Subject: Portable solar tracker

Hello,

We sell and hire off-grid power kits to campsites, smallholders and film crews. Their panels lie on the grass facing south and waste the mornings and evenings. We need a portable two-axis solar tracker: a free-standing mount that carries one panel and keeps it facing the sun by itself. We expect to sell 2,000 a year.

The panels belong to the customers. They are 800 to 1,050 mm wide, 1,700 to 2,400 mm long and weigh up to 22 kg. Some are frameless laminates up to 8 mm thick, others have frames 30 to 40 mm deep. They give 18 to 50 V through standard 4 mm PV connectors, and must go on feeding the customer's own power station.

A midsummer day takes 300 degrees of turning, and tilting from within 5 degrees of flat to 75 degrees. The tracker must hold its aim without power and last four days without useful sun. It stands unattended on grass or gravel, in rain (IP54), at -5 to 35 °C, and in wind up to 45 km/h with the panel on.

Two people set it up from a van, without spanners. Without the panel it may weigh 32 kg. Nothing may be larger than 1,600 x 1,400 mm when packed, and in use it must stand within a square of 1,700 mm, though the panel may overhang.

It should cost us no more than 1,500 dollars to build. Our own works will make it, a general metal and plastics shop. One limit there: the gear hobbing machine feeds only along the gear's axis.

Please send us a proposal.

Regards,
Purchasing

## Design

## What panel and wind ask

I size for 25 kg and 50 km/h, which leaves some margin on both.

- **Wind:** 118 Pa x 2.4 m x 1.1 m x 1.2 drag = 375 N.
- **Tilting, panel flat:** 25 x 9.81 x 0.41 m = 101 N m. The frame adds an estimated 50, so about 150 N m.
- **Overturning at the yaw bearings:** 375 N x 0.56 m = 210 N m. Panel and frame hang about 0.24 m ahead of the axis and add about 90, so 300 N m.

## Which way to turn, tilt and stand

| Choice | Taken | Rejected, and why |
|---|---|---|
| Tilt drive | Screw actuator pushing the frame | A second worm drive on the pivot, like the yaw's: 100 N m. Even a 22 kg panel needs about 140 |
| Yaw drive | Worm, lead angle 4.8° | Spur gears alone: a gust turns them back, so they need a brake |
| Worm wheel | Throated bronze | A plain helical wheel suits our hobbing machine, but meets the worm at points. At 100 N m the teeth carry 100 / 0.0662 = 1,510 N |
| Stand | Four legs, stake holes 728 mm from the centre, tipping line at 515 mm | Three legs filling the 1,700 mm square reach 508 mm, but only with feet 1,016 mm out |

## The strut and the bar it pushes

The tilt pivot is 375 mm high and 235 mm ahead of the yaw axis. The actuator's foot pin lies 130 mm behind the pivot and 50 mm lower; its rod pin is 512 mm up the frame. From flat to 85° the pins move from 385.3 to 566.5 mm apart, a stroke of 181 mm. The lever is shortest when flat, at 66 mm, so the strut must push 150 / 0.066 = 2,270 N.

The motor gives 2.5 N m x 34/18 x 0.95² x 0.38 x 2π / 0.003 m = 3,390 N. The Tr14x3 screw has a lead angle of 4.4° and should hold without current.

This thrust bends the middle bar, a 40 x 15 x 3 mm tube. At its inner screw holes, with the frame flat:

- in the frame's plane, 597 N m on 2.04 cm³ gives 292 MPa;
- across it, 78 N m on 0.85 cm³ gives 92 MPa.

The two peaks don't quite meet, as the tube's corners are rounded; there they add up to about 360 MPa, too much for 6063 or S355. Quenched and tempered 42CrMo4 yields at 750. If the frame snags halfway up, the strut stands 16° off its plane and the motor's current limit allows 4,200 N. The bar then sees about 550 MPa, against 445 at the same limit with the frame flat.

## A head that carries its own wiring

A fixed pan holds a hollow kingpin and the worm wheel. The chassis turns over them on two 6008 bearings with centres 35 mm apart: 300 / 0.035 = 8.6 kN each, against a static rating of about 11 kN. The worm walks round the wheel.

Battery, board and both motors turn with the head, so no internal wire crosses the yaw axis and there is no slip ring. A cam pin and two switches end the turn at 345°.

Three 21700 cells give 10.8 V x 5 Ah = 54 Wh. The PV sockets only tap the panel's leads, which run on to the power station. Two Y-leads make the tap, each with 0.5 m to the head and 5 m of 4 mm² cable to the power station behind the stand. Half the turn lays 2.3 m of that round the feet and the way down and out takes 0.8 m, which leaves 1.9 m. Four photodiodes under a capped shade steer both axes.

## Gripping laminates and frames

Two uprights carry the lower arms and an upper carriage that slides 366 mm. All four arms are one extruded channel, 14 mm high inside. A 5 mm pad on a hand screw pinches laminates up to 9 mm. Framed panels sit in eight hooks that are stored in the channels; a wing screw in each clamps frames of 30 to 40 mm.

## Packing it into a van

The legs stand as a pinwheel, 52 mm off centre, so they fold past each other. The frame lifts out of two hinged clamps once their knobs, the rod pin and the sensor's plug are out. Its arms fold by 82°.

## Pieces at 2,000 a year

| Family | Material | Process and what it asks |
|---|---|---|
| Hub, pan, chassis, clevis, clamps, gear case, bearing plate, rod eye, corners, straps, sliders | A380 | Die-cast: thin ribbed walls with draft, heavy places cored, seats machined |
| Legs, uprights, top bar, arms, actuator and push tubes | 6063-T6 | Extruded: screw ports and thicker places for threads in the section |
| Fork, worm block, nut bars | 6061-T6 | Fork from its own extrusion, the others from bar; sawn and machined |
| Panel hooks | 6061-T6 | Laser-cut, slotted and tapped |
| Pivot tube, middle bar | 42CrMo4 | Bought hardened, sawn and drilled |
| Posts | S355 | Tube with one bend |
| Kingpin | C45 | Forged, turned |
| Worm, spur gears | C45, idler bronze | Turned; worm threaded, gears hobbed |
| Worm wheel | Phosphor bronze | Sand-cast, turned; teeth milled on five axes, as our hobbing machine would cut away the throat |
| Feet, arm knobs | PA6-GF30 | Moulded |
| Covers, sensor shells, shade, collars, magnet holder | ASA | Moulded with even walls |
| Bushes, shoes, liners, rod guide | Acetal | Turned or moulded |
| Gaskets | Foam, NBR | Die-cut |

Bought: two identical 12 V planetary gearmotors, lead screw and nut, bearings, cells, switches, sealed plugs, detent pins, indexing plungers, hand screws and leg labels.

Packed loose in the box, and not drawn: four headed steel stakes, 10 x 400 mm, and the two Y-leads.

## Order of assembly

1. Labels and feet on legs, legs into the hub, then kingpin and pan.
2. Bearings into the chassis; lower it onto the kingpin and fit the battery pack.
3. Set wheel and worm block down together in mesh, then motor, switches, sockets, posts and board.
4. Cover, buffers, clevis, clamp blocks.
5. Build the actuator aside and pin its foot.
6. Build frame, sensor, carriage and arms; clamp the frame in, pin the rod, plug in.

## Check against the brief

| Target | Verdict |
|---|---|
| Follows the sun by itself | Not shown yet: sensor and drives are drawn, but the control program must be worked out and tried under sun and passing cloud |
| Turn 300° | Met: 345° |
| Tilt 5° to 75° | Met: the end switches act 2.7 mm before the stops, at about 2° and 84° |
| Panel sizes | Met: the arms' centre lines set from 733 to 1,099 mm apart, and panels 800 to 1,050 mm wide need 779 to 1,044. All eight hooks need a framed panel about 1,690 mm long |
| 22 kg | Met in thrust: 3,390 N against 2,270 N with 25 kg |
| 45 km/h | Missed unstaked: it can tip forward from about 35 km/h. With the feet staked, to be tested. The buyer has yet to say whether staking will do; if not, the stand needs ballast, which would take it past 32 kg |
| Holds without power | To be tested; both lead angles are under 5° |
| Four days | To be tested: at an estimated 10 Wh a day, 54 Wh lasts five |
| 18 to 50 V, power station still fed | To be tested: the input is laid out for 18 to 60 V. How freely the Y-leads trail round the feet is to be tested too |
| IP54 | To be tested |
| -5 to 35 °C | To be tested; charging pauses below 0 °C |
| No spanners | Met: pins, plungers and hand screws. The stakes need a mallet |
| 32 kg | To be weighed: the pieces add up to an estimated 28.6 kg. Stakes (1.0) and Y-leads (0.7) bring that to 30.3 |
| 1,600 x 1,400 mm packed | Met: the folded frame is about 1,410 x 1,245 mm. The carriage must be near its top, or the folded arms meet |
| 1,700 mm square | Met: 1,500 mm over the feet |
| 1,500 dollars | Not costed; every piece must be priced before release. Served by one motor type for both axes, one arm extrusion, identical slider backs and cast housings |

Weak spots that stay open:

- **Worm wheel:** it takes an estimated 190 minutes of milling, about 435 dollars, or 29% of the cost limit. A gear cutter with radial feed should make it in series; his price, and the buyer's leave to go outside our works, are still to be asked for.
- **Arms:** an estimated 130 MPa at the end hand screw, against a yield of 170. To be tested.

One that bars release:

- **Stakes:** safety in wind depends on the user driving them in. Four come in the box, and a label on top of each leg warns never to leave the tracker unstaked. Its weight alone holds it up to about 35 km/h; at 50 km/h the two stakes behind must together hold 375 N x 0.79 m x (1 - 0.7²) / 1.03 m = 147 N. Before any tracker is sold or hired out, these stakes must have passed a test at 45 km/h in grass and in gravel.

design.py (build123d, millimetres) builds the pieces and their assembly, and ends with product, the parts list, where each made piece names the folder of its shop programs. Its other words: bodies: what moves as one, the first standing still; joins: how the copies of a body hold; joints: a tree, each at 0 in the pose drawn; after: joints that move first; stops: copies that meet at the end of a range; loops: pins that close a linkage; couples: gears, screws, belts and cables; cables: drawn only; order: each copy with the way it comes from, and how far; show: about six seconds of the product at work; along: threaded on before the wire is fixed; bends: pressed aside as the other moves; carries: the load of its use; yearly: how many are made in a year; spec: the ratings, loads, sizes and flows of such a product; drives: what moves each axis; tools: tool points with their payload; unit: two parts of one bought reducer or screw; harnesses: wires and cables with their ends, holds and runs, cut to length; fills: oil, gas, sand, potting or vacuum in a vessel, not drawn. Part 1 of 6:

FILE: design.py
"""Portable two-axis solar tracker: folding stand, turning drive head, push actuator, and a tilting frame with four panel arms."""

from functools import cache
from math import acos, asin, atan2, copysign, cos, degrees, hypot, pi, radians, sin, tan

from build123d import *


# ---------------------------------------------------------------- axes
TILT = 40
TILT_MOST = 85
YAW_SWEEP = 345
HEAD_Z = 208  # underside of the turning housing
PIVOT_Y, PIVOT_Z = -235, 375  # tilt axis
FOOT_PIN_Y, FOOT_PIN_Z = -105, 325  # lower eye of the actuator
PAYLOAD_KG = 25
WIND_NEWTONS = 375  # 50 km/h square on a panel of 2.4 x 1.1 m; the feet are always staked down, as it can tip from about 35 km/h without
CAST_STOCK = 0.5  # on those faces of a die casting that are machined
CAST_BLEND, MOULD_BLEND = 1, 0.6  # inside corners of die castings and of mouldings
RIB_DRAFT = 1.25
LEAD_IN = 0.5  # chamfer at the mouth of a seat
CENTRE_HOLE_D, TAPPED_CENTRE_D = 4, 7.5
BARB = 0.4  # on the plugs of the soft end caps
DOWEL_UNDER, DOWEL_OVER = 0.02, 0.1  # a dowel's hole is so much under where it is pressed, and over where it slips

# ---------------------------------------------------------------- stand
LEG_TURNS = (0, 90, 180, 270)
LEG_OFFSET = 52  # the legs stand as a pinwheel and fold past each other
LEG_PIVOT_X, LEG_PIVOT_Z = 70, 132.5
LEG_SLOPE, LEG_FOLD = 8, 88
LEG_SIZE, LEG_CHAMFER, LEG_WALL, LEG_GROOVE = 36, 8, 1.8, 3
LEG_START, LEG_END = -10, 594
LEG_SPINE_WIDTH, LEG_SPINE_THICK = 7, 4.8  # takes the foot's screws
LEG_PIN_D, LEG_PIN_LENGTH, LEG_PIN_KNURL = 8, 52, 5
LOCK_PIN_AT, LOCK_PIN_D, LOCK_PIN_LENGTH, LOCK_PIN_OUT = 80, 6, 60, 130
LOCK_PIN_SIDES = (-1, -1, 1, -1)
LEG_HOLE_D, LOCK_HOLE_D = LEG_PIN_D + 0.1, LOCK_PIN_D + 0.2
FOOT_AT, FOOT_TOE, FOOT_HEEL, FOOT_WIDTH, FOOT_WALL = 660, 90, -29, 48, 3
TOE_HEIGHT, FOOT_MOUTH, FOOT_WAIST, FOOT_ROOF, FOOT_SKIRT, SOCKET_DRAFT = 17, 524, 562, 24.5, 30, 1.1
FOOT_SCREWS, FOOT_SCREW_PILOT = [(535, 0), (554, 0)], 3.8
STAKE_AT, STAKE_D, FOOT_RIBS = 66, 12, (FOOT_HEEL + 2, 45)
LABEL_SIZE, LABEL_AT = (120, 16, 0.3), 380  # on the leg's upper face, in sight of whoever sets it up
HUB_Z, HUB_DECK, HUB_PAD, HUB_REACH, HUB_WIDTH, HUB_WALL = 95, 67, 82, 163.5, 53, 2.5
HUB_PAD_X, HUB_PAD_Y, HUB_ROOF, HUB_DRAFT = (47, 103), (-77, -47), 59.5, 1
HUB_NUBS, HUB_NUB_ROWS, HUB_MOUTH = (118, 137, 155), (-LEG_OFFSET - 14, -LEG_OFFSET + 14), 5
PAD_SCREWS = [(53, -62), (97, -62)]
LEVEL_SIZE, LEVEL_AT = 12, (-86, 148)
PAN_Z = HUB_Z + HUB_PAD
PAN_D, PAN_HEIGHT, PAN_WALL, PAN_SEAT, PAN_NOTCHES = 307, 29.5, 2.2, 8, 16
PAN_PAD, PAN_RING_R, PAN_RIB_TURNS = 6, 51, (33, 48)
SPIGOT_HOLE_D = 20.2  # centres the pan on the hub
PILOT_D, PILOT_LENGTH = 36, 3  # centres the kingpin in the pan

# ---------------------------------------------------------------- yaw drive; heights from HEAD_Z
YAW_BEARING = (40, 68, 15)  # 6008
YAW_BEARINGS_Z, YAW_BOSS_D = (-5, 30), 78
YAW_SEAL, YAW_SEAL_Z = (50, YAW_BEARING[1], 8), -14  # DIN 3760 A
YAW_CIRCLIP, YAW_GROOVE = (71, 58.8, 2.5), 2.65  # DIN 472 68x2.5: its groove's diameter, its bore, its thickness; the groove's width
YAW_FLOAT = 0.2  # under the upper bearing, which the spacer alone places
SPACER_D, SPACER_BORE, SPACER_LENGTH = 47, YAW_BEARING[0] + 0.2, YAW_BEARINGS_Z[1] - YAW_BEARINGS_Z[0] - YAW_BEARING[2]
FLANGE_D, FLANGE_THICK, FLANGE_CIRCLE, FLANGE_SCREWS = 92, 8, 74, 6
KINGPIN_BORE, KINGPIN_BORE_END = 25, 58
WHEEL_BORE, LOCKNUT_THREAD, LOCKNUT_PITCH, LOCKNUT_WIDTH = 30, 25, 1.5, 9
WHEEL_KEY, WHEEL_KEYWAYS = (8, 7, 25), (4, 3.3)  # two of DIN 6885 A; their depths in shaft and hub
WORM_MODULE, WHEEL_TEETH, WHEEL_FACE, WHEEL_HUB, WHEEL_HUB_D, WHEEL_WEB, WHEEL_RIM_D = 2, 66, 16, 14, 46, 4, 116
WHEEL_WINDOW_D, WHEEL_WINDOW_R, GEAR_WINDOW_D, GEAR_WINDOW_R = 22, 41.5, 13, 21
BACKLASH = 0.08  # of the module, on all gears
WORM_PLAY = 0.09  # along the worm, whose thread is left thick
WORM_PITCH_D, WORM_LENGTH, WORM_Z = 24, 40, 53
WORM_ANGLE = degrees(asin(WORM_MODULE / WORM_PITCH_D))  # under 5 degrees: it holds without current
WORM_LEAD = pi * WORM_MODULE / cos(radians(WORM_ANGLE))
WHEEL_PITCH_D = WORM_LEAD * WHEEL_TEETH / pi
WORM_X = (WHEEL_PITCH_D + WORM_PITCH_D) / 2
WORM_BEARING, FIXED_BEARING = (12, 32, 10), (12, 32, 15.9)  # a 6201 floats at the driven end; a 3201 takes the thrust both ways
WORM_CIRCLIP, WORM_GROOVE = (33.7, 27.4, 1.2), 1.3  # DIN 472 32x1.2
WORM_SHOULDER, WORM_NECK_D, WORM_END_D = 52, 16, 10
SEAT_UNDER, JOURNAL_OVER, SLIDE_FIT = 0.02, 0.01, 0.01  # each bearing has one ring pressed (N7 bore or k6 journal) and the other sliding (h6 or H7)
BLOCK_WIDTH, BLOCK_HEIGHT, BLOCK_THICK, BLOCK_TAIL, BLOCK_SCREW_X, BLOCK_LIP, BLOCK_LIP_D = 56, 44, 16, 22, 22, 3, 29
BLOCK_WALL, BLOCK_ROOF, BLOCK_NOTCH, BLOCK_STEP, POCKET_R = 4, 5, (6, 90), (7, 2), 9
RING_DOWEL, DOWEL_DEPTH = (8, 0.9, 10), 5.6  # diameter, wall, length; its holes in block and chassis
PLATE_THICK, PLATE_SCREWS = 3, [(-13, -17), (13, -17)]
YAW_MODULE, YAW_PINION_TEETH, YAW_GEAR_TEETH = 1.5, 26, 46
YAW_CENTRES = YAW_MODULE * (YAW_PINION_TEETH + YAW_GEAR_TEETH) / 2
YAW_GEARS_Y, GEAR_FACE, GEAR_HUB, YAW_HUB_D, ROOT_R = 75, 10, 7, 22, 0.6
MOTOR_D, MOTOR_LENGTH, MOTOR_PILOT, MOTOR_CIRCLE = 36, 99, 22, 28
MOTOR_SHAFT_D, MOTOR_SHAFT_LENGTH, SHAFT_FLAT = 8, 24, 1
MOTOR_RPM = 72  # on the battery's 10.8 V
CAM_RADIUS, CAM_PIN_D = 47.5, 8
SWITCH_X, SWITCH_Y, SWITCH_THICK, SWITCH_HOLES = -52, 10.5, 6.4, [(-7, -4.75), (-7, 4.75)]
SWITCH_TAGS, SWITCH_TAG_X = {"COM": 8, "NO": 0, "NC": -8}, -13.5  # from the lever's root onward; their tips
SWITCH_PLATE_Z, SWITCH_PLATE_THICK, SWITCH_SETTING, SWITCH_PILLARS = 62.5, 3, 1.5, [(-90, -24), (-90, 24)]

# ---------------------------------------------------------------- housing; heights from HEAD_Z
HOUSING_D, SEAM, TUB_WALL, TUB_DRAFT = 349, 61, 2.5, 1.75
EAR_X, EAR_Y, EAR_Z, SCOOP_X = (104, 154), -141, 15, 69
GASKET_THICK, GASKET_GAP = 3, 2
SKIRT_DROP, SKIRT_PLAY, SKIRT_WALL = 2, 0.6, 1.8  # the cover's drip edge over the seam
COVER_TOP, COVER_WALL, ROOF_Z, ROOF_SLOPE, COVER_FLANGE = 103, 2.5, 91, 8, 66
HUMP_TOP = 141
COVER_SCREW_R, COVER_SCREW_TURNS, EAR_SCREW, FLUTE_TOP = 164, (10, 50, 90, 130, 170), (148, -135), 6.5
PANEL_Y, PANEL_TOP, SOCKET_X, SOCKET_Z, SOCKET_THREAD, BUTTON_D = -157, 50, 36, 36, 16, 22
PLUG_RING, PLUG_KNEE, PLUG_ANGLE, PLUG_TAIL = 19, 25, 45, 30
SENSOR_KEYS, ACTUATOR_KEYS = (90, 225), (90, 180)  # neither plug enters the other socket
PV_TURN, PV_R, PV_HEIGHTS, PV_THREAD, PV_FLANGE_D = 160, 170.5, (43, 19), 12, 18.8
SEALS = {"Socket seal": (SOCKET_THREAD, 23), "Button seal": (BUTTON_D, 26), "Port seal": (PV_THREAD, 20), "Lamp seal": (8, 13), "Aerial seal": (6.3, 13), "Buffer seal": (5, 16)}  # flat washers
SEAL_THICK, SEAL_GAP = 2, 1.6  # free and fitted
LAMP_AT, AERIAL_AT, VENT_AT = (0, -150), (-86, -45), (-82, 112)
BUFFERS, BUFFER_D, BUFFER_HEIGHT, BUFFER_STUD = [(-23.5, 156), (23.5, 156)], 16, 25, 12  # the actuator comes to rest on them when a panel lies flat
STANDOFF_FLATS, STANDOFF_LENGTH, STANDOFF_STUD = 8, 55, 8  # lead their load past the cover into the chassis
CLEVIS_Z, CLEVIS_FLOOR, CLEVIS_GAP, CLEVIS_WIDTH, CLEVIS_DEPTH, CLEVIS_HEIGHT = 79, 6, 70, 114, 60, 70
CLEVIS_SCREWS = [(x, y) for x in (-22, 22) for y in (-20, 20)]
CLEVIS_GASKET, CLEVIS_GASKET_GAP, PEDESTAL_RIB_Z, BROW_RIB_TURNS = 3, 2, 58, (8, 28)
CLEVIS_FACES, SPOT_FACE_D = 106, 14  # over the spot faces for the pin
POST_X, POST_Z, POST_D, POST_WALL, POST_BEND, POST_TAIL = 128, 42, 28, 4, 52, 24
POST_SCREWS_Y, POST_SLEEVE = (-95, 10), (9, 1.2, POST_D - POST_WALL)
BUNG_Z, BUNG_LENGTH, NUT_BAR_D, NUT_BAR_LENGTH = -62, 12, 19, 37
CLAMP_WIDTH, CLAMP_DEPTH, CLAMP_HEIGHT, CLAMP_R, CLAMP_SOCKET = 42, 37, 63, 19.5, 21
CLAMP_SCREWS_Z, CLAMP_SEAT, CLAMP_BORE = (-34, -53), 17.5, POST_D + 0.3
CAP_HINGE_Y, CAP_HINGE_R, CAP_TONGUE, CAP_FLANGE, CAP_SWING, CAP_PIN_D = -26, 4.5, 25, 5, 90, 4
KNOB_X, KNOB_Y, KNOB_STUD, KNOB_BOSS = 15.5, 28, 15, 12
KNOB_NECK, KNOB_HEAD, CAP_TAIL = 14, 13, 7.5  # knobs and tail stay under the arms' beds at every tilt
BUSH_D, BUSH_LENGTH, PIVOT_DOWEL_D = 30.8, 32, 4
BUSH_SEAT_D, BUSH_SEAT_LENGTH = 31.2, 34.4  # its end play takes up the error in the posts' spacing

# ---------------------------------------------------------------- battery and main board
CELL_D, CELL_LENGTH, CELL_BORE, CELL_PITCH = 21.2, 70.5, 21.5, 23  # 21700
PACK_X, PACK_Y, PACK_Z = -20, 113, 20
HOLDER_DEPTH, HOLDER_EAR, HOLDER_SEAT, HOLDER_EAR_THICK = 12, 41, 14, 3
STRIP_WIDTH, STRIP_THICK, TAB_WIDTH, TAB_HOLE_D, TAB_TOP = 8, 0.3, 2.8, 3, 15.5
CELL_RING, INSULATOR_THICK, HOLDER_LIP, PROBE_D, PROBE_LENGTH = (11, 20, 0.3), 0.5, 1.5, 4, 12
PACK_BOARD_SIZE, PACK_BOARD_Z = (80, 58), 13
BOARD_X, BOARD_Y, BOARD_Z, BOARD_SIZE, BOARD_THICK = -22, 110, 44, (112, 64), 1.6
RADIO_AT, RADIO_SOCKET, BATTERY_PADS = (3, 16), (5.8, 6.3, 3.2), [(-31, 2.4), (-31, -2.4)]
BOARD_HOLES = [(x, y) for x in (-50, 50) for y in (-26, 26)]

# ---------------------------------------------------------------- frame: x across, u up the slope from the pivot, w toward the sun
UPRIGHT_X, UPRIGHT_WIDTH, UPRIGHT_DEPTH, UPRIGHT_CHAMFER = 381, 57, 30, 11
UPRIGHT_FOOT, UPRIGHT_TOP = -54, 1020
UPRIGHT_WALL, UPRIGHT_FACE, SPINE_WIDTH, SPINE_THICK, BED_WIDTH, RELIEF_WIDTH = 1.5, 3, 7, 4.5, 14.4, 19
TICKS, TICK_WIDTH, TICK_DEPTH = [((-6, u), (6, u)) for u in range(530, 881, 50)], 1.5, 0.3
PIVOT_D, PIVOT_WALL, PIVOT_LENGTH = 25, 4, 823
BUSH_BORE, PIVOT_HOLE_D, CLAMP_LIP_D = PIVOT_D + 0.2, PIVOT_D + 0.3, PIVOT_D + 1.5
BAR_WIDTH, BAR_DEPTH, BAR_R, WINDOW_PLAY, WINDOW_DEPTH = 35, 15, 3, 0.5, 8
MID_U, MID_WIDTH = 564, 40
MID_LENGTH, MID_WALL, MID_HOLE_D = 786, 3, 8.1  # one screw pins each end, so that the bar bends freely
TOP_U, TOP_W, TOP_LENGTH, TOP_WALL = 943, 8, 690, 1.2
BOOT_LENGTH, BOOT_WIDTH, BOOT_DEPTH, BOOT_GRIP = 39, 47, 26, 0.9
ROD_PIN_U, ROD_PIN_W = 512, 0  # in the frame's own plane, which gives a lever of 66 mm when it lies flat
FORK_WIDTH, FORK_GAP, FORK_BASE, FORK_PLATE = 90, 68, 10, (82, 38, 3)
FORK_NOSE, FORK_TOP, FORK_BOTTOM = 14, 11, -30  # from the pin
FORK_FACES, FORK_WELL_D = 80, 12  # between the counterbores that sink the pin's head and ball
FORK_SCREWS, FORK_NOTCH_U, FORK_NOTCH_R = [(x, u) for x in (-26, 26) for u in (-10, 10)], -16, 6.5
JOINT_WALL = 2.5
CORNER_WIDTH, CORNER_FACE, CORNER_TOP, CORNER_WAIST, CORNER_FOOT, CORNER_INNER = 69, 20, 4, -72, -136, -66
CORNER_BOLTS = [(0, -17), (0, -32)]
STRAP_SCREWS, STRAP_SEAT, STRAP_WELL = [(x, -62.5) for x in (-29.5, 29.5)], 4.5, 5.3  # shut the two halves round the upright's foot
CORNER_SLEEVE, SLEEVE_PLAY = (8, 1.2, UPRIGHT_DEPTH), 0.2  # diameter, wall, length
CORNER_SCREWS = [(x, u) for x in (-12.5, 12.5) for u in (-9, -21, -42)]
CORNER_KNOB_W, CORNER_RIB_X, STRAP_BOSS_W = -10, 14, 25
COLLAR_U, COLLAR_LENGTH, COLLAR_WIDTH, COLLAR_FACE, COLLAR_SCREWS = 130, 40, 70, 20.5, [(0, -8), (0, 11)]
CABLE_U, SENSOR_CABLE_D, ACTUATOR_CABLE_D = 138, 4.2, 5
CABLE_HOLE_D, CABLE_WAY = 6.5, 19.5  # the sensor cable runs up the upright's outer side, past the middle bar's end
SLIDER_FACE, SLIDER_SPLIT, SLIDER_BACK, SLIDER_INNER, SLIDER_OUTER, SLIDER_HALF = 24, 5, -4.5, -95, 164, 27.5
SLIDER_SCREWS, SLIDER_BOSS = [(x, u) for x in (-50, 46, 155) for u in (-23.5, 23.5)], 11
SLIDER_UP, SLIDER_LOCK_W = 40, -29
SLIDER_CREST, SLIDER_HUMP, SLIDER_RIB, SLIDER_RIBS_X, SLIDER_RIBS_U = 20.5, 23, 2.6, (-32, 32, 90), (-13, 13)
HUMP_RECESS, HUMP_RECESS_DEPTH = (33, 26), 2.5  # round the lock screw's boss
SLIDER_DOWN = TOP_U - SLIDER_SCREWS[1][1] - SLIDER_BOSS / 2 - MID_U - BOOT_WIDTH / 2
BAR_PEGS, BAR_PEG_D = (-60, -82), 6.1
LINER_PLAY, LINER_THICK, LINER_R, LINER_EDGE, LINER_PEG_D, LINER_PEGS = 0.2, 2, 2, 5.5, 5, [(x, u) for x in (-12, 12) for u in (-18, 0, 18)]
LINER_PEG_TIP = 20
STOP_SCREW_U = TOP_U + SLIDER_UP + SLIDER_HALF + 3.1
ARM_REACH, ARM_W, ARM_WIDTH, ARM_DEPTH, ARM_BED, ARM_LIP, ARM_CHAMFER, ARM_CAP = 1220, 26, 42, 25, 8, 9, 6, 2
ARM_WALL, ARM_SKIN, ARM_CORE, ARM_PLUG = 4.3, 1.2, 12, 8
LIP_THICK, ARM_GUSSET, ARM_HEEL, SEAT_THICK, ARM_BOLT = 3, 6, 6.5, 4.5, 45
ARM_FOLD, ARM_STOP_R, ARM_STOP_D, ARM_PIVOT_HOLE_D, ARM_BOSS_D, ARM_WAIST_W = 82, 13, 8, 8.2, 14, 12
INDEX_D, INDEX_THREAD, INDEX_PITCH, INDEX_SEAT, INDEX_BODY, INDEX_STROKE, INDEX_KNOB_D = 6, 10, 1, 5, 12, 6.5, 16  # plungers that lock the spread arms
INDEX_BOSS_D = 15
LOWER_INDEX, UPPER_INDEX = 35, 52  # inward from the arm's pivot
LOWER_U, LOWER_PIVOT, LOWER_INNER, LOWER_SLOTS = -116, 366, 243, [(260, 292), (1172, 1202)]
UPPER_PIVOT, UPPER_INNER, UPPER_SLOTS = 500, 382, [(693, 716), (881, 917)]
SLOT_WIDTH, SLOT_U, EYELET_D, EYELET_U, EYELET_OFF, LIP_HOLE_D = 5, -15, 3.5, -13, 7, 4
LOWER_SLOT_DEPTH, UPPER_SLOT_DEPTH = 2, 8.5  # the lower ones are seats with a floor; the upper ones go through
THUMB_SCREWS_X, THUMB_LENGTH = (777, 838, 1207), 20
THUMB_THREAD = 8  # fingers (0.8 N m) press with 650 N at most
PAD_D, PAD_THICK, PAD_BALL_D, PAD_BALL_Z = 18, 5, 4, 1.2  # swivel pads on the thumb screws
HOOK_BAR, HOOK_TOE, HOOK_THICK, HOOK_REACH, HOOK_JAW, HOOK_LAP, HOOK_PLAY = 8, 4, 8, 24, 45, 6, 0.5  # for a panel's frame of 30 to 40 mm
WING_THREAD, WING_LENGTH, WING_SPAN, WING_HEIGHT, WING_PAD = 4, 25, 18, 9, (7.5, 4, 3)  # the hooks' screws; their pads' diameter, thickness and ball
KNOB_D, KNOB_HEIGHT, KNOB_FLOOR, KNOB_RIM, KNOB_WALL = 60, 13, 5.5, 3, 3
SENSOR_U, SENSOR_R, SENSOR_WALL, DOME_R, DOME_WALL, DOME_FLANGE, LENS_U = 1124, 44, 2.5, 23.5, 1.5, 3, -56
SENSOR_LIP, SENSOR_SCREWS = 1.5, [(-30, -12), (30, -12), (-12, -86), (12, -86)]
SENSOR_BOARD_W, SENSOR_BOARD_HOLES = 3, [(-20, -40), (20, -40), (0, 31.5)]
CROWN_SCREW, CROWN_SEAT, SENSOR_BOSS_D = SENSOR_BOARD_HOLES[2:], 0.5, 10.5  # the fifth screw of the case passes through the board
SENSOR_RIMS, SENSOR_REBATE, SENSOR_GASKET, SENSOR_GASKET_GAP = (4.2, 3.4), 1.15, 2, 1.3  # widths of the front's and the back's rim; the gasket free and under the lip
SENSOR_GROMMET_D, SENSOR_VENT_D, SENSOR_VENT = 9, 3, (0, -70)
SHADE_R, SHADE_HEIGHT, SHADE_VANE, SHADE_CAP, SHADE_PEGS = 16, 24, 2.4, 1.6, [(-14, 0), (14, 0)]
EYES_AT = (6.5, 5.5)
NECK_SCREWS, NECK_SINK_D = [(x, u) for x in (-13.5, 13.5) for u in (1002, 1013)], 6.1

# ---------------------------------------------------------------- actuator: z along it from the foot pin, the motor toward -y
PIN_D, PIN_PLAY, PIN_HEAD_D, PIN_HEADS, PIN_TIP, PIN_RING = 8, 0.1, 11, (5, 7.5), 5.5, (22, 1.6)  # detent pins, drawn by their rings
BALL_D, BALL_PROUD, BALL_BEYOND = 3, 0.7, 1.8  # the sprung ball, past the far cheek
EYE_BUSH_D, EYE_BUSH_BORE, EYE_BUSH_LENGTH = 10, PIN_D + 0.1, 12
CASE_WIDTH, CASE_FRONT, CASE_BACK, CASE_FOOT, CASE_TOP, CASE_WALL, CASE_EYE = 62, -65, 22, -18, 35, 2.5, 60
DECK_TOP, DECK_BOSS, CASE_SCREW_SEAT, DECK_GASKET, DECK_GAP = 41, 60, 12, 0.5, 0.4  # the gaskets free and fitted
CASE_HOLE_D, CASE_WELL_D, CASE_CORE_D = 4.8, 8.2, 7.6  # ISO 273 coarse holes and counterbores for ISO 4762 M4, and the mouths of their cores
CASE_RIM, TUBE_FOOT = CASE_TOP - DECK_GAP, DECK_TOP + DECK_GAP
GLAND_AT, GLAND_SEAT, GLAND_FACE_D, GLAND_HEIGHT, GLAND_THREAD, GLAND_PITCH = (-42, 16), 30.3, 19, 22, 12, 1.5
TUBE_DEPTH, TUBE_WALL, TUBE_FACE, TUBE_TOP = 42, 2, 3, 360
BREATHER_AT, BREATHER_D = (15, 52), 5  # lets the air follow the push tube
PORTS, PORT_THREAD = [(x, y) for x in (-24.5, 24.5) for y in (-14.5, 14.5)], 13
ROD_WIDTH, ROD_DEPTH, ROD_R, ROD_WALL, EYE_NECK, EYE_PIN_AT, EYE_DOWEL_D = 50, 24, 7, 2, 18, -30, 6
NUT_PLAY, NUT_CHAMFER, EYE_PLAY = (0.3, 0.15), 0.8, 0.3  # a side in the push tube's bore, which is left as extruded
MOTOR_COVER_TOP = 155
TIE_RODS, TIE_ROD_LENGTH, TIE_WASHER = [(-23.5, -47), (23.5, -47)], 125, (4.3, 9, 0.8)
SWITCH_COVER_STEP, SWITCH_COVER_TOP, SWITCH_COVER_LOW, SWITCH_COVER_WALL = 197, 366, 14.5, 2.5
GUIDE_FLANGE, WIPER_THICK = 3.5, 3
GUIDE_TONGUE = 8.5  # ends short of the magnet's holder
GUIDE_PLAY = 0.5  # a side at the foot of the bore; its draft leaves 0.3 at the mouth
WIPER_GAP, WIPER_GRIP, WIPER_BOSS_D = 2.4, 0.4, 6.2
TILT_MODULE, TILT_TEETH, TILT_GEARS_Z = 1, (34, 17, 18), 23  # wheel, idler, pinion
TILT_HUB_D, IDLER_PIN_D, IDLER_SEAT, MOTOR_SEAT, SCREW_KEYWAYS = 15, 6, 8, 2.5, (1.8, 1.4)
IDLER_Y = -TILT_MODULE * (TILT_TEETH[0] + TILT_TEETH[1]) / 2
TILT_MOTOR_Y = IDLER_Y - TILT_MODULE * (TILT_TEETH[1] + TILT_TEETH[2]) / 2
SCREW_D, SCREW_LEAD, SCREW_FOOT, SCREW_KEY, SCREW_KEY_Z = 14, 3, 12, (3, 3, 8), 30  # Tr14x3
STOP_WASHER, STOP_THREAD = (6.4, 17, 3), 12  # DIN 6340, on the tips of screw and worm
SCREW_BEARING, SCREW_BEARING_Z, SCREW_COLLAR = (10, 30, 14), 38, (15, 5)  # 3200, and the screw's shoulder for it
SCREW_CIRCLIP, SCREW_GROOVE = (31.4, 25.4, 1.2), 1.3  # DIN 472 30x1.2
NUT_LENGTH, NUT_SCREWS_X, SHOE_PLATE, SHOE_THICK, SHOE_RUNNERS = 28, (-15.5, 15.5), 3, 5.8, (-9, 0, 9)
MAGNET_X, MAGNET_AT, MAGNET_D, MAGNET_THICK = 6.5, 105, 6, 2  # it passes one end of each reed
MAGNET_LIFT, MAGNET_RIM, MAGNET_HOLDER_D = 3, 0.2, 8.5  # its holder carries it 1 under the outer tube's wall
REED_HOLES, REED_SETTING, REED_CAPSULE, REED_BEYOND = [(-7, 3.1), (7, 3.1)], 1.2, -4, 4.5  # slots and their travel each way; the reed in its case, and past the magnet's last place
WIRE_HOLE, WIRE_HOLE_D, REED_WIRE_HOLE, WIRE_RIB = (22, -30), 9, (18.5, -28.8), (19, 265)
WIRE_COLLAR, COVER_SEAL = 6, (56, 10, 3)  # keep rain out of the motor cover

PITCH = {2: 0.4, 3: 0.5, 4: 0.7, 5: 0.8, 6: 1, 8: 1.25}  # ISO 261 coarse
CLEAR = {2: 2.4, 3: 3.4, 4: 4.5, 5: 5.5, 6: 6.6, 8: 9}  # ISO 273 medium
SINK = 2.24  # a countersink for ISO 10642, in thread diameters


def turned(point, angle):
    a = radians(angle)
    return (point[0] * cos(a) - point[1] * sin(a), point[0] * sin(a) + point[1] * cos(a))


def strut(tilt):
    """Length between the actuator's pins, and its angle above level, at that tilt."""
    y, z = turned((ROD_PIN_U, ROD_PIN_W), tilt)
    y, z = y + PIVOT_Y - FOOT_PIN_Y, z + PIVOT_Z - FOOT_PIN_Z
    return hypot(y, z), degrees(atan2(z, y))


SHUT_LENGTH, LOW_ANGLE = strut(0)
STRUT_LENGTH, STRUT_ANGLE = strut(TILT)
OPEN_LENGTH, HIGH_ANGLE = strut(TILT_MOST)
STROKE, ROD_OUT = OPEN_LENGTH - SHUT_LENGTH, STRUT_LENGTH - SHUT_LENGTH
ROD_LENGTH = SHUT_LENGTH - EYE_NECK - DECK_BOSS
# The end switches face away from each other. Each is set in its slots to close (1.5 to 2 mT) 2.7 mm before its stop, on which it would have 2.6 to 3.3 mT.
REEDS_Z = [DECK_BOSS + MAGNET_AT + out + s * (REED_BEYOND + REED_CAPSULE) for out, s in ((0, -1), (round(STROKE, 1), 1))]
SCREW_TOP = DECK_BOSS + NUT_LENGTH + STROKE
PAN_SCREWS = [turned(p, a) for a in LEG_TURNS for p in PAD_SCREWS]
PAN_DRAINS, RING_DRAINS = [turned((PAN_D / 2 - 14, 0), a) for a in LEG_TURNS], [(0, y) for y in (-30, 30)]
KINGPIN_SCREWS = [turned((FLANGE_CIRCLE / 2, 0), 360 / FLANGE_SCREWS * k) for k in range(FLANGE_SCREWS)]
WHEEL_WINDOWS = [turned((WHEEL_WINDOW_R, 0), a) for a in range(60, 360, 60)]  # the cam pin stands in the sixth place
GEAR_WINDOWS = [turned((GEAR_WINDOW_R, 0), a) for a in range(30, 360, 60)]
MOTOR_SCREWS = [turned((MOTOR_CIRCLE / 2, 0), a) for a in (45, 135, 225, 315)]
BLOCK_SCREWS = [(WORM_X + x, s * (WORM_SHOULDER + BLOCK_THICK / 2)) for x in (-BLOCK_SCREW_X, BLOCK_SCREW_X) for s in (-1, 1)]
BLOCK_DOWELS = BLOCK_SCREWS[1:3]
POST_SCREWS = [(s * POST_X, y) for s in (1, -1) for y in POST_SCREWS_Y]
PIVOT_DOWELS = [(s * x, 0) for x in (POST_X, UPRIGHT_X) for s in (1, -1)]  # through the bushes and the uprights
BAR_SCREWS = [(s * UPRIGHT_X, 0) for s in (1, -1)]
PEDESTAL = [(x, FOOT_PIN_Y + y) for x, y in CLEVIS_SCREWS]
COVER_SCREWS = [turned((COVER_SCREW_R, 0), a) for a in COVER_SCREW_TURNS] + [(s * EAR_SCREW[0], EAR_SCREW[1]) for s in (1, -1)]
PACK_SCREWS = [(PACK_X + s * (CELL_LENGTH - HOLDER_DEPTH) / 2, PACK_Y + y) for s in (-1, 1) for y in (-HOLDER_EAR, HOLDER_EAR)]
CELLS = [(k * CELL_PITCH, 0) for k in (-1, 0, 1)]
TAB_HOLES = [(s * (CELL_LENGTH + STRIP_THICK) / 2, y) for y in (-CELL_PITCH, CELL_PITCH) for s in (-1, 1)]  # from minus to plus
BOARD_SCREWS = [(BOARD_X + x, BOARD_Y + y) for x, y in BOARD_HOLES]
SWITCH_SCREWS = [(SWITCH_X + x, s * SWITCH_Y + y) for s in (1, -1) for x, y in SWITCH_HOLES]
KNOBS = [(s * KNOB_X, KNOB_Y) for s in (1, -1)]
TILT_MOTOR_SCREWS = [(x, y + TILT_MOTOR_Y) for x, y in MOTOR_SCREWS]
REED_SCREWS = [(x, z + s * y - TUBE_FOOT) for z, s in zip(REEDS_Z, (1, -1)) for x, y in REED_HOLES]
CORNER_PIVOT, SLIDER_PIVOT = (LOWER_PIVOT - UPRIGHT_X, LOWER_U), (UPPER_PIVOT - UPRIGHT_X, 0)
CORNER_INDEX, SLIDER_INDEX = (CORNER_PIVOT[0] - LOWER_INDEX, LOWER_U), (SLIDER_PIVOT[0] - UPPER_INDEX, 0)
ARM_STOPS = [(s * ARM_STOP_R, 0) for s in (1, -1)]
ARM_VOID_R = ARM_BED / 2 - ARM_SKIN
ARM_PLUGS = [[(s * u, ARM_BED / 2) for u in (ARM_CORE / 2 + ARM_VOID_R, ARM_WIDTH / 2 - wall - ARM_VOID_R)] for s, wall in ((-1, ARM_HEEL), (1, ARM_SKIN + BARB))]
PAD_Z = ARM_DEPTH - LIP_THICK - HOOK_THICK - PAD_THICK
THUMB_Z = PAD_Z + PAD_BALL_Z + PAD_BALL_D / 2 - THUMB_LENGTH
HOOK_BED = (HOOK_TOE + LIP_THICK + HOOK_PLAY + HOOK_BAR) / 2
HOOK_TOP, WING_AT = HOOK_BED + HOOK_JAW + HOOK_BAR, (HOOK_BAR + HOOK_LAP - HOOK_REACH / 2, HOOK_THICK / 2)
HOOK_SLOT = (-HOOK_REACH / 2, HOOK_REACH / 2 - HOOK_TOE, HOOK_TOE - HOOK_BED, HOOK_BED - HOOK_BAR, 1.6)  # its ends, its flanks and its corners' radius
LOWER_ARM = (LOWER_PIVOT, LOWER_INNER, LOWER_INDEX, LOWER_SLOTS, LOWER_SLOT_DEPTH, [])
UPPER_ARM = (UPPER_PIVOT, UPPER_INNER, UPPER_INDEX, UPPER_SLOTS, UPPER_SLOT_DEPTH, [x for a, b in UPPER_SLOTS for x in (a - EYELET_OFF, b + EYELET_OFF)])
KINGPIN_Z = PAN_Z + PAN_SEAT - HEAD_Z
LOCKNUT_Z = WORM_Z + WHEEL_FACE / 2 + WHEEL_HUB
WHEEL_KEY_Z = WORM_Z - WHEEL_FACE / 2 + 0.5 + WHEEL_KEY[2] / 2
YAW_MOUTH_Z = YAW_BEARINGS_Z[1] + YAW_BEARING[2]
YAW_WAIST_Z = (YAW_SEAL_Z + YAW_MOUTH_Z) / 2
YAW_CIRCLIPS_Z = (YAW_BEARINGS_Z[0] + YAW_BEARING[2], YAW_BEARINGS_Z[1] - YAW_FLOAT - YAW_CIRCLIP[2])
YAW_GROOVES_Z = (YAW_CIRCLIPS_Z[0] + YAW_CIRCLIP[2] - YAW_GROOVE, YAW_CIRCLIPS_Z[1])
SADDLE_Z, BLOCK_Z, STANDOFF_Z = POST_Z - POST_D / 2, WORM_Z - BLOCK_HEIGHT / 2, COVER_TOP - COVER_WALL - STANDOFF_LENGTH
BLOCK_ENDS, FIXED_Z = (-WORM_SHOULDER - BLOCK_TAIL, WORM_SHOULDER + BLOCK_THICK), -WORM_SHOULDER - FIXED_BEARING[2]
# threads that end inside a piece: size, places, mouth, end
HUB_THREADS = (6, PAN_SCREWS, HUB_PAD, HUB_PAD - 12.5)
BLOCK_THREADS = (4, PLATE_SCREWS, BLOCK_ENDS[1], BLOCK_ENDS[1] - 9)
CORNER_THREADS = (5, STRAP_SCREWS, 0, 11)
SLIDER_THREADS = (4, SLIDER_SCREWS, SLIDER_SPLIT, SLIDER_SPLIT + 8.5)
CHASSIS_THREADS = {"clevis": (6, PEDESTAL, CLEVIS_Z, CLEVIS_Z - 16), "post": (6, POST_SCREWS, SADDLE_Z + 1, SADDLE_Z - 14), "worm block": (6, BLOCK_SCREWS, BLOCK_Z, BLOCK_Z - 18),
                   "switch plate": (4, SWITCH_PILLARS, SWITCH_PLATE_Z, SWITCH_PLATE_Z - 10), "cover": (4, COVER_SCREWS, SEAM, SEAM - 10),
                   "battery": (4, PACK_SCREWS, HOLDER_SEAT, HOLDER_SEAT - 8.5), "board": (3, BOARD_SCREWS, BOARD_Z, BOARD_Z - 8), "stow rest": (5, BUFFERS, STANDOFF_Z, STANDOFF_Z - 10)}

# ---------------------------------------------------------------- datums
SIDES = (1, -1)  # right, left
SIDE, FRONT = Plane.YZ, Plane.XZ
CUT, KEEP = Mode.SUBTRACT, Mode.INTERSECT
FLIP, TO_X, TO_Y, TO_FRONT = Rot(180, 0, 0), Rot(0, 90, 0), Rot(-90, 0, 0), Rot(90, 0, 0)
HEAD = Pos(0, 0, HEAD_Z)
LEG = Pos(LEG_PIVOT_X, -LEG_OFFSET, LEG_PIVOT_Z) * Rot(0, LEG_SLOPE, 0)
LEGS = [Rot(0, 0, a) * LEG for a in LEG_TURNS]
FOOT = Pos(FOOT_AT, -LEG_OFFSET, 0)
PANEL = Pos(0, PANEL_Y, 0) * Rot(90 + TUB_DRAFT, 0, 0)
PV_PANEL = Rot(0, 0, PV_TURN) * Pos(0, -PV_R, 0) * Rot(90 + TUB_DRAFT, 0, 0)
ROOF = Pos(0, 0, ROOF_Z) * Rot(ROOF_SLOPE, 0, 0)
WORM = HEAD * Pos(WORM_X, 0, WORM_Z) * TO_Y
YAW_MOTOR = WORM * Pos(0, -YAW_CENTRES, WORM_SHOULDER + BLOCK_THICK)
PACK = HEAD * Pos(PACK_X, PACK_Y, PACK_Z)
PACK_ENDS = [PACK * Rot(0, 0, a) * SIDE.offset(-CELL_LENGTH / 2).location for a in (0, 180)]
BOARD = HEAD * Pos(BOARD_X, BOARD_Y, BOARD_Z)
PROBE = PACK * Pos(9, CELL_PITCH / 2, ((CELL_D + PROBE_D) ** 2 - CELL_PITCH**2) ** 0.5 / 2) * TO_X  # in the valley between two cells
CELL_AXES = [PACK * Pos(0, y, 0) * Rot(0, 90 if y else -90, 0) for y, _ in CELLS]
SOCKETS = [HEAD * PANEL * Pos(s * SOCKET_X, SOCKET_Z, SEAL_GAP) for s in SIDES]
SWITCHES = [HEAD * Pos(SWITCH_X, s * SWITCH_Y, SWITCH_PLATE_Z + SWITCH_PLATE_THICK + SWITCH_THICK / 2) * Rot(90 - 90 * s, 0, 0) for s in SIDES]
CLAMPS = [Pos(s * POST_X, PIVOT_Y, PIVOT_Z) for s in SIDES]
FRAME = Pos(0, PIVOT_Y, PIVOT_Z) * Rot(TILT, 0, 0)
UPRIGHTS = [FRAME * Pos(s * UPRIGHT_X, 0, 0) for s in SIDES]
SLIDERS = [FRAME * Pos(s * UPRIGHT_X, TOP_U, 0) for s in SIDES]
LOWER_ARMS = [FRAME * Pos(s * LOWER_PIVOT, LOWER_U, ARM_W) for s in SIDES]
UPPER_ARMS = [FRAME * Pos(s * UPPER_PIVOT, TOP_U, ARM_W) for s in SIDES]
SENSOR = UPRIGHTS[0] * Pos(0, SENSOR_U, 0)
ACTUATOR = Pos(0, FOOT_PIN_Y, FOOT_PIN_Z) * Rot(STRUT_ANGLE - 90, 0, 0)
TILT_MOTOR = ACTUATOR * Pos(0, TILT_MOTOR_Y, DECK_TOP) * FLIP
GLAND = ACTUATOR * Pos(GLAND_SEAT, *GLAND_AT) * TO_X
REEDS = [ACTUATOR * Pos(0, -TUBE_DEPTH / 2, z) * TO_FRONT * Rot(0, 0, a) for z, a in zip(REEDS_Z, (0, 180))]
ROD = ACTUATOR * Pos(0, 0, DECK_BOSS + ROD_OUT)
CENTRE = [(0, 0)]
PANEL_HOLES = [(SOCKET_THREAD + 0.3, [(s * SOCKET_X, SOCKET_Z) for s in SIDES], PANEL),
               (BUTTON_D + 0.4, [(0, SOCKET_Z)], PANEL),  # 22 mm hole, IEC 60947-5-1
               (PV_THREAD + 0.3, [(0, z) for z in PV_HEIGHTS], PV_PANEL)]  # M12 panel PV connectors


# ================================================================ sketches and features
def outline(*corners):
    """A polygon; a third number rounds that corner."""
    with BuildSketch() as s:
        Polygon(*[c[:2] for c in corners], align=None)
        for c in corners:
            if len(c) > 2 and c[2] > 0:
                fillet(s.vertices().sort_by_distance((c[0], c[1], 0))[0], c[2])
    return s.sketch


def symmetric(*corners):
    """An outline from its right half."""
    return outline(*corners, *[(-c[0], *c[1:]) for c in reversed(corners)])


def slab(x0, x1, y0, y1, r=0):
    return outline((x0, y0, r), (x1, y0, r), (x1, y1, r), (x0, y1, r))


def pads(width, height, at=CENTRE, r=0):
    with BuildSketch() as s:
        with Locations(*at):
            RectangleRounded(width, height, r) if r else Rectangle(width, height)
    return s.sketch


def discs(d, at=CENTRE):
    with BuildSketch() as s:
        with Locations(*at):
            Circle(d / 2)
    return s.sketch


def hexagon(flats):
    with BuildSketch() as s:
        RegularPolygon(flats / 2, 6, major_radius=False)
    return s.sketch


def octagon(width, height, corner, grow=0, r=0):
    x, y, c = width / 2 + grow, height / 2 + grow, corner + grow * (2 - 2**0.5)
    return symmetric((x - c, -y, r), (x, c - y, r), (x, y - c, r), (x - c, y, r))


def strokes(width, lines):
    """Round-ended ribs or slots from point to point."""
    with BuildSketch() as s:
        for a, b in lines:
            SlotCenterPoint(((a[0] + b[0]) / 2, (a[1] + b[1]) / 2), b, width)
    return s.sketch


def combined(*sketches, less=()):
    with BuildSketch() as s:
        for one in sketches:
            add(one)
        for one in less:
            add(one, mode=CUT)
    return s.sketch


def teeth(module, count, helix=0):
    """Involute teeth at 20 degrees, one of them on +X."""
    pitch = module * count / 2 / cos(radians(helix))
    pressure = atan2(tan(radians(20)), cos(radians(helix)))
    base, tip, root = pitch * cos(pressure), pitch + module, pitch - 1.25 * module

    def half(r):
        a = acos(min(base / r, 1))
        return degrees(pi / 2 / count - BACKLASH * module / 2 / pitch + tan(pressure) - pressure - tan(a) + a)

    low = max(base, root)
    radii = [low + (tip - low) * f for f in (0, 0.15, 0.4, 0.7, 1)]
    step = 360 / count
    with BuildLine() as tooth:
        for side in SIDES:
            Spline(*[turned((r, 0), side * half(r)) for r in radii])
            if base > root:
                Line(*[turned((r, 0), side * half(r)) for r in (root, base)])
        ThreePointArc(*[turned((tip, 0), a) for a in (-half(tip), 0, half(tip))])
        ThreePointArc(*[turned((root, 0), a) for a in (half(root), step / 2, step - half(root))])
    with BuildSketch() as s:
        make_face([Rot(0, 0, k * step) * edge for k in range(count) for edge in tooth.edges()])
    return s.sketch


def pull(sketch, start, end, taper=0, mode=Mode.ADD, on=Plane.XY, nose=0):
    """Extrudes a sketch from start to end along the plane's normal; the taper is its draft toward the end, the nose a radius round that end."""
    solids = []
    for face in sketch.faces():
        with BuildPart() as feature:
            extrude(face, end - start, dir=(0, 0, 1))
            if taper:
                draft([wall for wall in feature.faces() if abs(wall.normal_at().Z) < 0.5], Plane.XY, taper if end > start else -taper)
            if nose:
                fillet(feature.faces().sort_by(Axis.Z)[-1 if end > start else 0].edges(), nose)
        solids.append(on.offset(start).location * feature.part)
    add(solids, mode=mode)


def web(a, b, floor, root, *crest):
    """A drafted rib from a to b; its crest runs through (share of the length, height)."""
    length, top = hypot(b[0] - a[0], b[1] - a[1]), max(z for _, z in crest) + 1
    with BuildPart() as p:
        pull(symmetric((root / 2, floor), (root / 2 - (top - floor) * tan(radians(RIB_DRAFT)), top)), 0, length, on=SIDE)
        pull(outline((length + 0.5, floor), (0, floor), *[(share * length, z) for share, z in crest]), -root, root, mode=KEEP, on=FRONT)
    add(Pos(*a) * Rot(0, 0, degrees(atan2(b[1] - a[1], b[0] - a[0]))) * p.part)


def creases(hollow):
    """The sharp edges of the piece being built: its inside corners, or its outside ones."""
    sides = {}
    for wall in faces():
        for rim in wall.edges():
            sides.setdefault(rim, []).append((wall.normal_at(rim @ 0.5), rim % 0.5))
    return [rim for rim, ((one, along), *others) in sides.items() for other, _ in others if one.cross(other).dot(along) * (-1 if hollow else 1) > 0.2]


def blend(r=CAST_BLEND, where=lambda middle: True, hollow=True):
    """Fillets the inside corners so far; on a core, which is subtracted later, the outside ones."""
    fillet([rim for rim in creases(hollow) if where(rim @ 0.5)], r)


def blend_ribs(floor, r=CAST_BLEND, hollow=True):
    """Fillets where ribs meet walls and bosses, then all of them into their floor."""
    fillet([rim for rim in creases(hollow) if abs((rim % 0.5).Z) > 0.8], 1.5 * r)
    blend(r, lambda middle: abs(middle.Z - floor) < 0.01, hollow)


def spin(*profile, at=CENTRE, mode=Mode.ADD, on=Plane.XY):
    """Revolves a profile of (radius, height) about the plane's normal at each place."""
    with BuildPart() as feature:
        revolve(FRONT * outline(*profile), Axis.Z)
    add([on.location * Pos(*p) * feature.part for p in at], mode=mode)


def holes(d, at, start, end, on=Plane.XY):
    pull(discs(d, at), start, end, mode=CUT, on=on)


def tapped(size, at, start, end, on=Plane.XY):
    """Blind threads; the tap drill goes three pitches further and ends in its point."""
    way, core = (1 if end > start else -1), (size - PITCH[size]) / 2
    floor = end + way * 3 * PITCH[size]
    spin((0, start), (size / 2, start), (size / 2, end), (core, end), (core, floor), (0, floor + way * 0.6 * core), at=at, mode=CUT, on=on)


def bored(d, start, end, at=CENTRE, on=Plane.XY):
    """A seat with a lead-in at its mouth."""
    lead = LEAD_IN if end > start else -LEAD_IN
    spin((0, start), (d / 2 + LEAD_IN, start), (d / 2, start + lead), (d / 2, end), (0, end), at=at, mode=CUT, on=on)

def centre_hole(z, way, d=CENTRE_HOLE_D):
    spin((0, z), (d / 2, z), (0, z + way * d / 2 * tan(radians(60))), mode=CUT)


def cored(size, at, start, end):
    """Tapered leads, cast down to where a thread will be cut."""
    way, d = (1 if end > start else -1), size - PITCH[size] - CAST_STOCK
    pull(discs(d, at), start - way * CAST_STOCK, start + way * min(abs(end - start) + 2 * PITCH[size], 3 * d), 2.5, CUT, nose=0.8)


def countersunk(size, at, start, end, head_d=0):
    """Clearance holes for flush heads at start, to ISO 10642 if no head is given."""
    way, head, r = (1 if end > start else -1), (head_d or SINK * size) / 2, CLEAR[size] / 2
    spin((0, start), (head, start), (r, start + way * (head - r)), (r, end), (0, end), at=at, mode=CUT)


def mirrored(piece):
    with BuildPart() as p:
        mirror(piece, about=Plane.YZ)
    return p.part


# ================================================================ stand
def hub_plan():
    inner = HUB_WIDTH / 2 - LEG_OFFSET
    arm = [(inner, inner - HUB_WIDTH), (HUB_REACH, inner - HUB_WIDTH), (HUB_REACH, inner)]
    return outline(*[(*turned(corner, a), 2) for a in LEG_TURNS for corner in arm])


def hub_roof(x):
    """Height of an arm's roof, which falls with the leg."""
    return HUB_ROOF - (x - HUB_PAD_X[1]) * tan(radians(LEG_SLOPE))


def hub_rooms():
    """What one arm of the pinwheel lacks: the leg's channel and mouth, the bay with its window, and the slope of its roof."""
    outer, inner = -LEG_OFFSET - HUB_WIDTH / 2, -LEG_OFFSET + HUB_WIDTH / 2
    past, half = radians(LEG_SLOPE + LEG_FOLD - 90), LEG_SIZE / 2
    stop = LEG_PIVOT_X - (half + (LEG_PIVOT_Z - HUB_Z) * sin(past)) / cos(past)  # the folded leg lies against the edge of this wall
    ceiling, step = HUB_DECK - HUB_WALL, HUB_PAD_X[1]
    cheeks = pads(13, 12, [(LEG_PIVOT_X, -LEG_OFFSET + s * 27.5) for s in SIDES], 0.5)  # seats of the pivot pin
    guides = pads(1.8, 12, [(LEG_PIVOT_X + 15, -LEG_OFFSET + s * 25.3) for s in SIDES], 0.6)  # keep the leg in the middle
    with BuildPart() as p:
        pull(slab(inner - 0.9, stop - 1.6, outer + HUB_WALL, inner - 2.1), 0, ceiling, HUB_DRAFT)
        vee = [(inner - 3, outer + 21), (18, inner - 14), (stop + 1, outer + 21)]
        pull(outline(*vee, *[(x, y + 4) for x, y in reversed(vee)]), ceiling, 0, HUB_DRAFT, CUT)
        pull(combined(slab(stop, HUB_REACH - HUB_MOUTH, outer + HUB_WALL, inner - HUB_WALL), less=[cheeks, guides]), 0, ceiling, HUB_DRAFT)
        pull(outline((step - HUB_WALL, hub_roof(step) - HUB_WALL, 6), (170, hub_roof(170) - HUB_WALL), (170, 70), (step - HUB_WALL - 1, 70)), 0, 90, mode=CUT, on=FRONT)
        pull(pads(4.6, HUB_WIDTH, [(sum(HUB_NUBS[1:]) / 2, -LEG_OFFSET)]), ceiling, 33, HUB_DRAFT, CUT)
        blend(where=lambda middle: middle.Z > 0.1, hollow=False)
        pull(outline((inner + 3, -1), (41, -1), (40, 35, 1.5), (inner + 4, 35, 1.5)), -outer + 1, -outer - 5, on=FRONT)
        # the mouth and a rib behind it are two arches, which stop the spread leg on its chamfers
        pull(symmetric((half + 1.8, -40), (half + 0.7, half - LEG_CHAMFER - 0.7, 1.5), (half - LEG_CHAMFER - 0.7, half + 0.7, 1.5)), 66, 105, on=Plane(Pos(0, 0, -HUB_Z) * LEG * SIDE.location))
        pull(outline((step, hub_roof(step), 8), (170, hub_roof(170)), (170, 70), (step - 0.3, 70)), 0, 90, on=FRONT)
    return p.part


def hub_pad():
    """An arm's pad for the pan on a piece of the deck, cored from above beside its two bosses."""
    (start, end), row = HUB_PAD_X, PAD_SCREWS[0][1]
    bosses = [strokes(10, [((start, row), PAD_SCREWS[0]), (PAD_SCREWS[1], (end, row))]), strokes(2.5, [PAD_SCREWS])]
    with BuildPart() as pockets:
        pull(combined(slab(start + 2.5, end - 2.8, HUB_PAD_Y[0] + 2.5, HUB_PAD_Y[1] - 2.5), less=bosses), HUB_PAD, HUB_DECK, 2.5)
        blend_ribs(HUB_DECK, hollow=False)
    with BuildPart() as p:
        pull(slab(start - 2, end + 2, HUB_PAD_Y[0] - 2, HUB_PAD_Y[1] + 2), HUB_DECK - 1, HUB_DECK)
        pull(slab(start, end - 0.3, *HUB_PAD_Y, 3), HUB_DECK, HUB_PAD, 1.5)
        blend()
        add(pockets.part, mode=CUT)
    return p.part


def hub_casting():
    rooms, pad, well = hub_rooms(), hub_pad(), 2 * LEG_OFFSET - HUB_WIDTH + 1
    with BuildPart() as nubs:
        for x in HUB_NUBS:
            pull(pads(7.5, 15, [(x, y) for y in HUB_NUB_ROWS], 2), hub_roof(x) - 1, hub_roof(x) + 7, 4)
    with BuildPart() as hollows:
        for x in HUB_NUBS:
            pull(pads(3.8, 11, [(x, y) for y in HUB_NUB_ROWS], 1.6), hub_roof(x) - 4, hub_roof(x) + 4.5, 4, nose=0.8)
    with BuildPart() as p:
        pull(pads(2 * HUB_REACH, 2 * HUB_REACH), 0, HUB_DECK)
        add([Rot(0, 0, a) * pad for a in LEG_TURNS])
        pull(hub_plan(), 0, HUB_PAD, HUB_DRAFT, KEEP)
        add([Rot(0, 0, a) * rooms for a in LEG_TURNS], mode=CUT)
        add([Rot(0, 0, a) * nubs.part for a in LEG_TURNS])
        blend(where=lambda middle: max(abs(middle.X), abs(middle.Y)) > HUB_NUBS[0] - 5 and middle.Z > hub_roof(HUB_REACH))
        add([Rot(0, 0, a) * hollows.part for a in LEG_TURNS], mode=CUT)
        pull(pads(well, well, r=3), 0, HUB_DECK - HUB_WALL, HUB_DRAFT, CUT, nose=CAST_BLEND)
        pull(discs(4.7, PAN_SCREWS), HUB_PAD, HUB_DECK, 1.75, CUT, nose=0.8)
    return p.part


def make_hub():
    with BuildPart() as p:
        add(hub_casting())
        tapped(*HUB_THREADS)
        holes(6 - PITCH[6], PAN_SCREWS, HUB_DECK - HUB_WALL, HUB_PAD)  # drilled through, so that they drain
        bored(SPIGOT_HOLE_D, HUB_DECK, HUB_DECK - HUB_WALL)
        for leg in LEGS:
            across = Plane(Pos(0, 0, -HUB_Z) * leg * FRONT.location)
            holes(LEG_PIN_D, CENTRE, -32, 32, across)
            holes(LOCK_HOLE_D, [(LOCK_PIN_AT, 0)], -30, 30, across)
    return p.part


def leg_section(inset):
    half = LEG_SIZE / 2 - inset
    grooves = [outline(*[(s * x, y) for x, y in ((half + 1.2, -7), (half - LEG_GROOVE, -3.5 - inset / 3), (half - LEG_GROOVE, 3.5 + inset / 3), (half + 1.2, 7))]) for s in SIDES]
    return combined(octagon(LEG_SIZE, LEG_SIZE, LEG_CHAMFER, -inset), less=grooves)


def leg_profile():
    spine = slab(-LEG_SPINE_WIDTH / 2, LEG_SPINE_WIDTH / 2, -LEG_SIZE / 2, LEG_SPINE_THICK - LEG_SIZE / 2, 0.8)
    return combined(leg_section(0), less=[combined(leg_section(LEG_WALL), less=[spine])])


def make_leg():
    with BuildPart() as p:
        pull(leg_profile(), LEG_START, LEG_END, on=SIDE)
        holes(LEG_HOLE_D, CENTRE, -20, 20, FRONT)
        holes(LOCK_HOLE_D, [(LOCK_PIN_AT, 0)], -20, 20, FRONT)
        holes(FOOT_SCREW_PILOT, FOOT_SCREWS, -20, -10)
    return p.part


def foot_body(inset):
    leg = FOOT.inverse() * LEG
    half = FOOT_WIDTH / 2 - inset
    with BuildPart() as p:
        pull(outline((-85, -half), (FOOT_TOE - inset, -half, half - 4), (FOOT_TOE - inset, half, half - 4), (-85, half)), 0, 90, SOCKET_DRAFT)
        pull(outline((100, TOE_HEIGHT - inset), (42 - inset * 0.7, TOE_HEIGHT - inset, 24 + inset), (11 - inset * 1.1, 100), (100, 100)), -30, 30, mode=CUT, on=FRONT)
        crown = symmetric((40, -90), (40, FOOT_ROOF - 26.5 - inset * 1.4), (13.5 - inset * 0.4, FOOT_ROOF - inset))
        pull(crown, -10, 200, mode=KEEP, on=Plane(leg * Pos(FOOT_MOUTH, 0, 0) * Rot(0, 2 * SOCKET_DRAFT, 0) * SIDE.location))
        pull(pads(90, 200), FOOT_MOUTH - inset, 700, mode=KEEP, on=Plane(leg * SIDE.location))
    return p.part
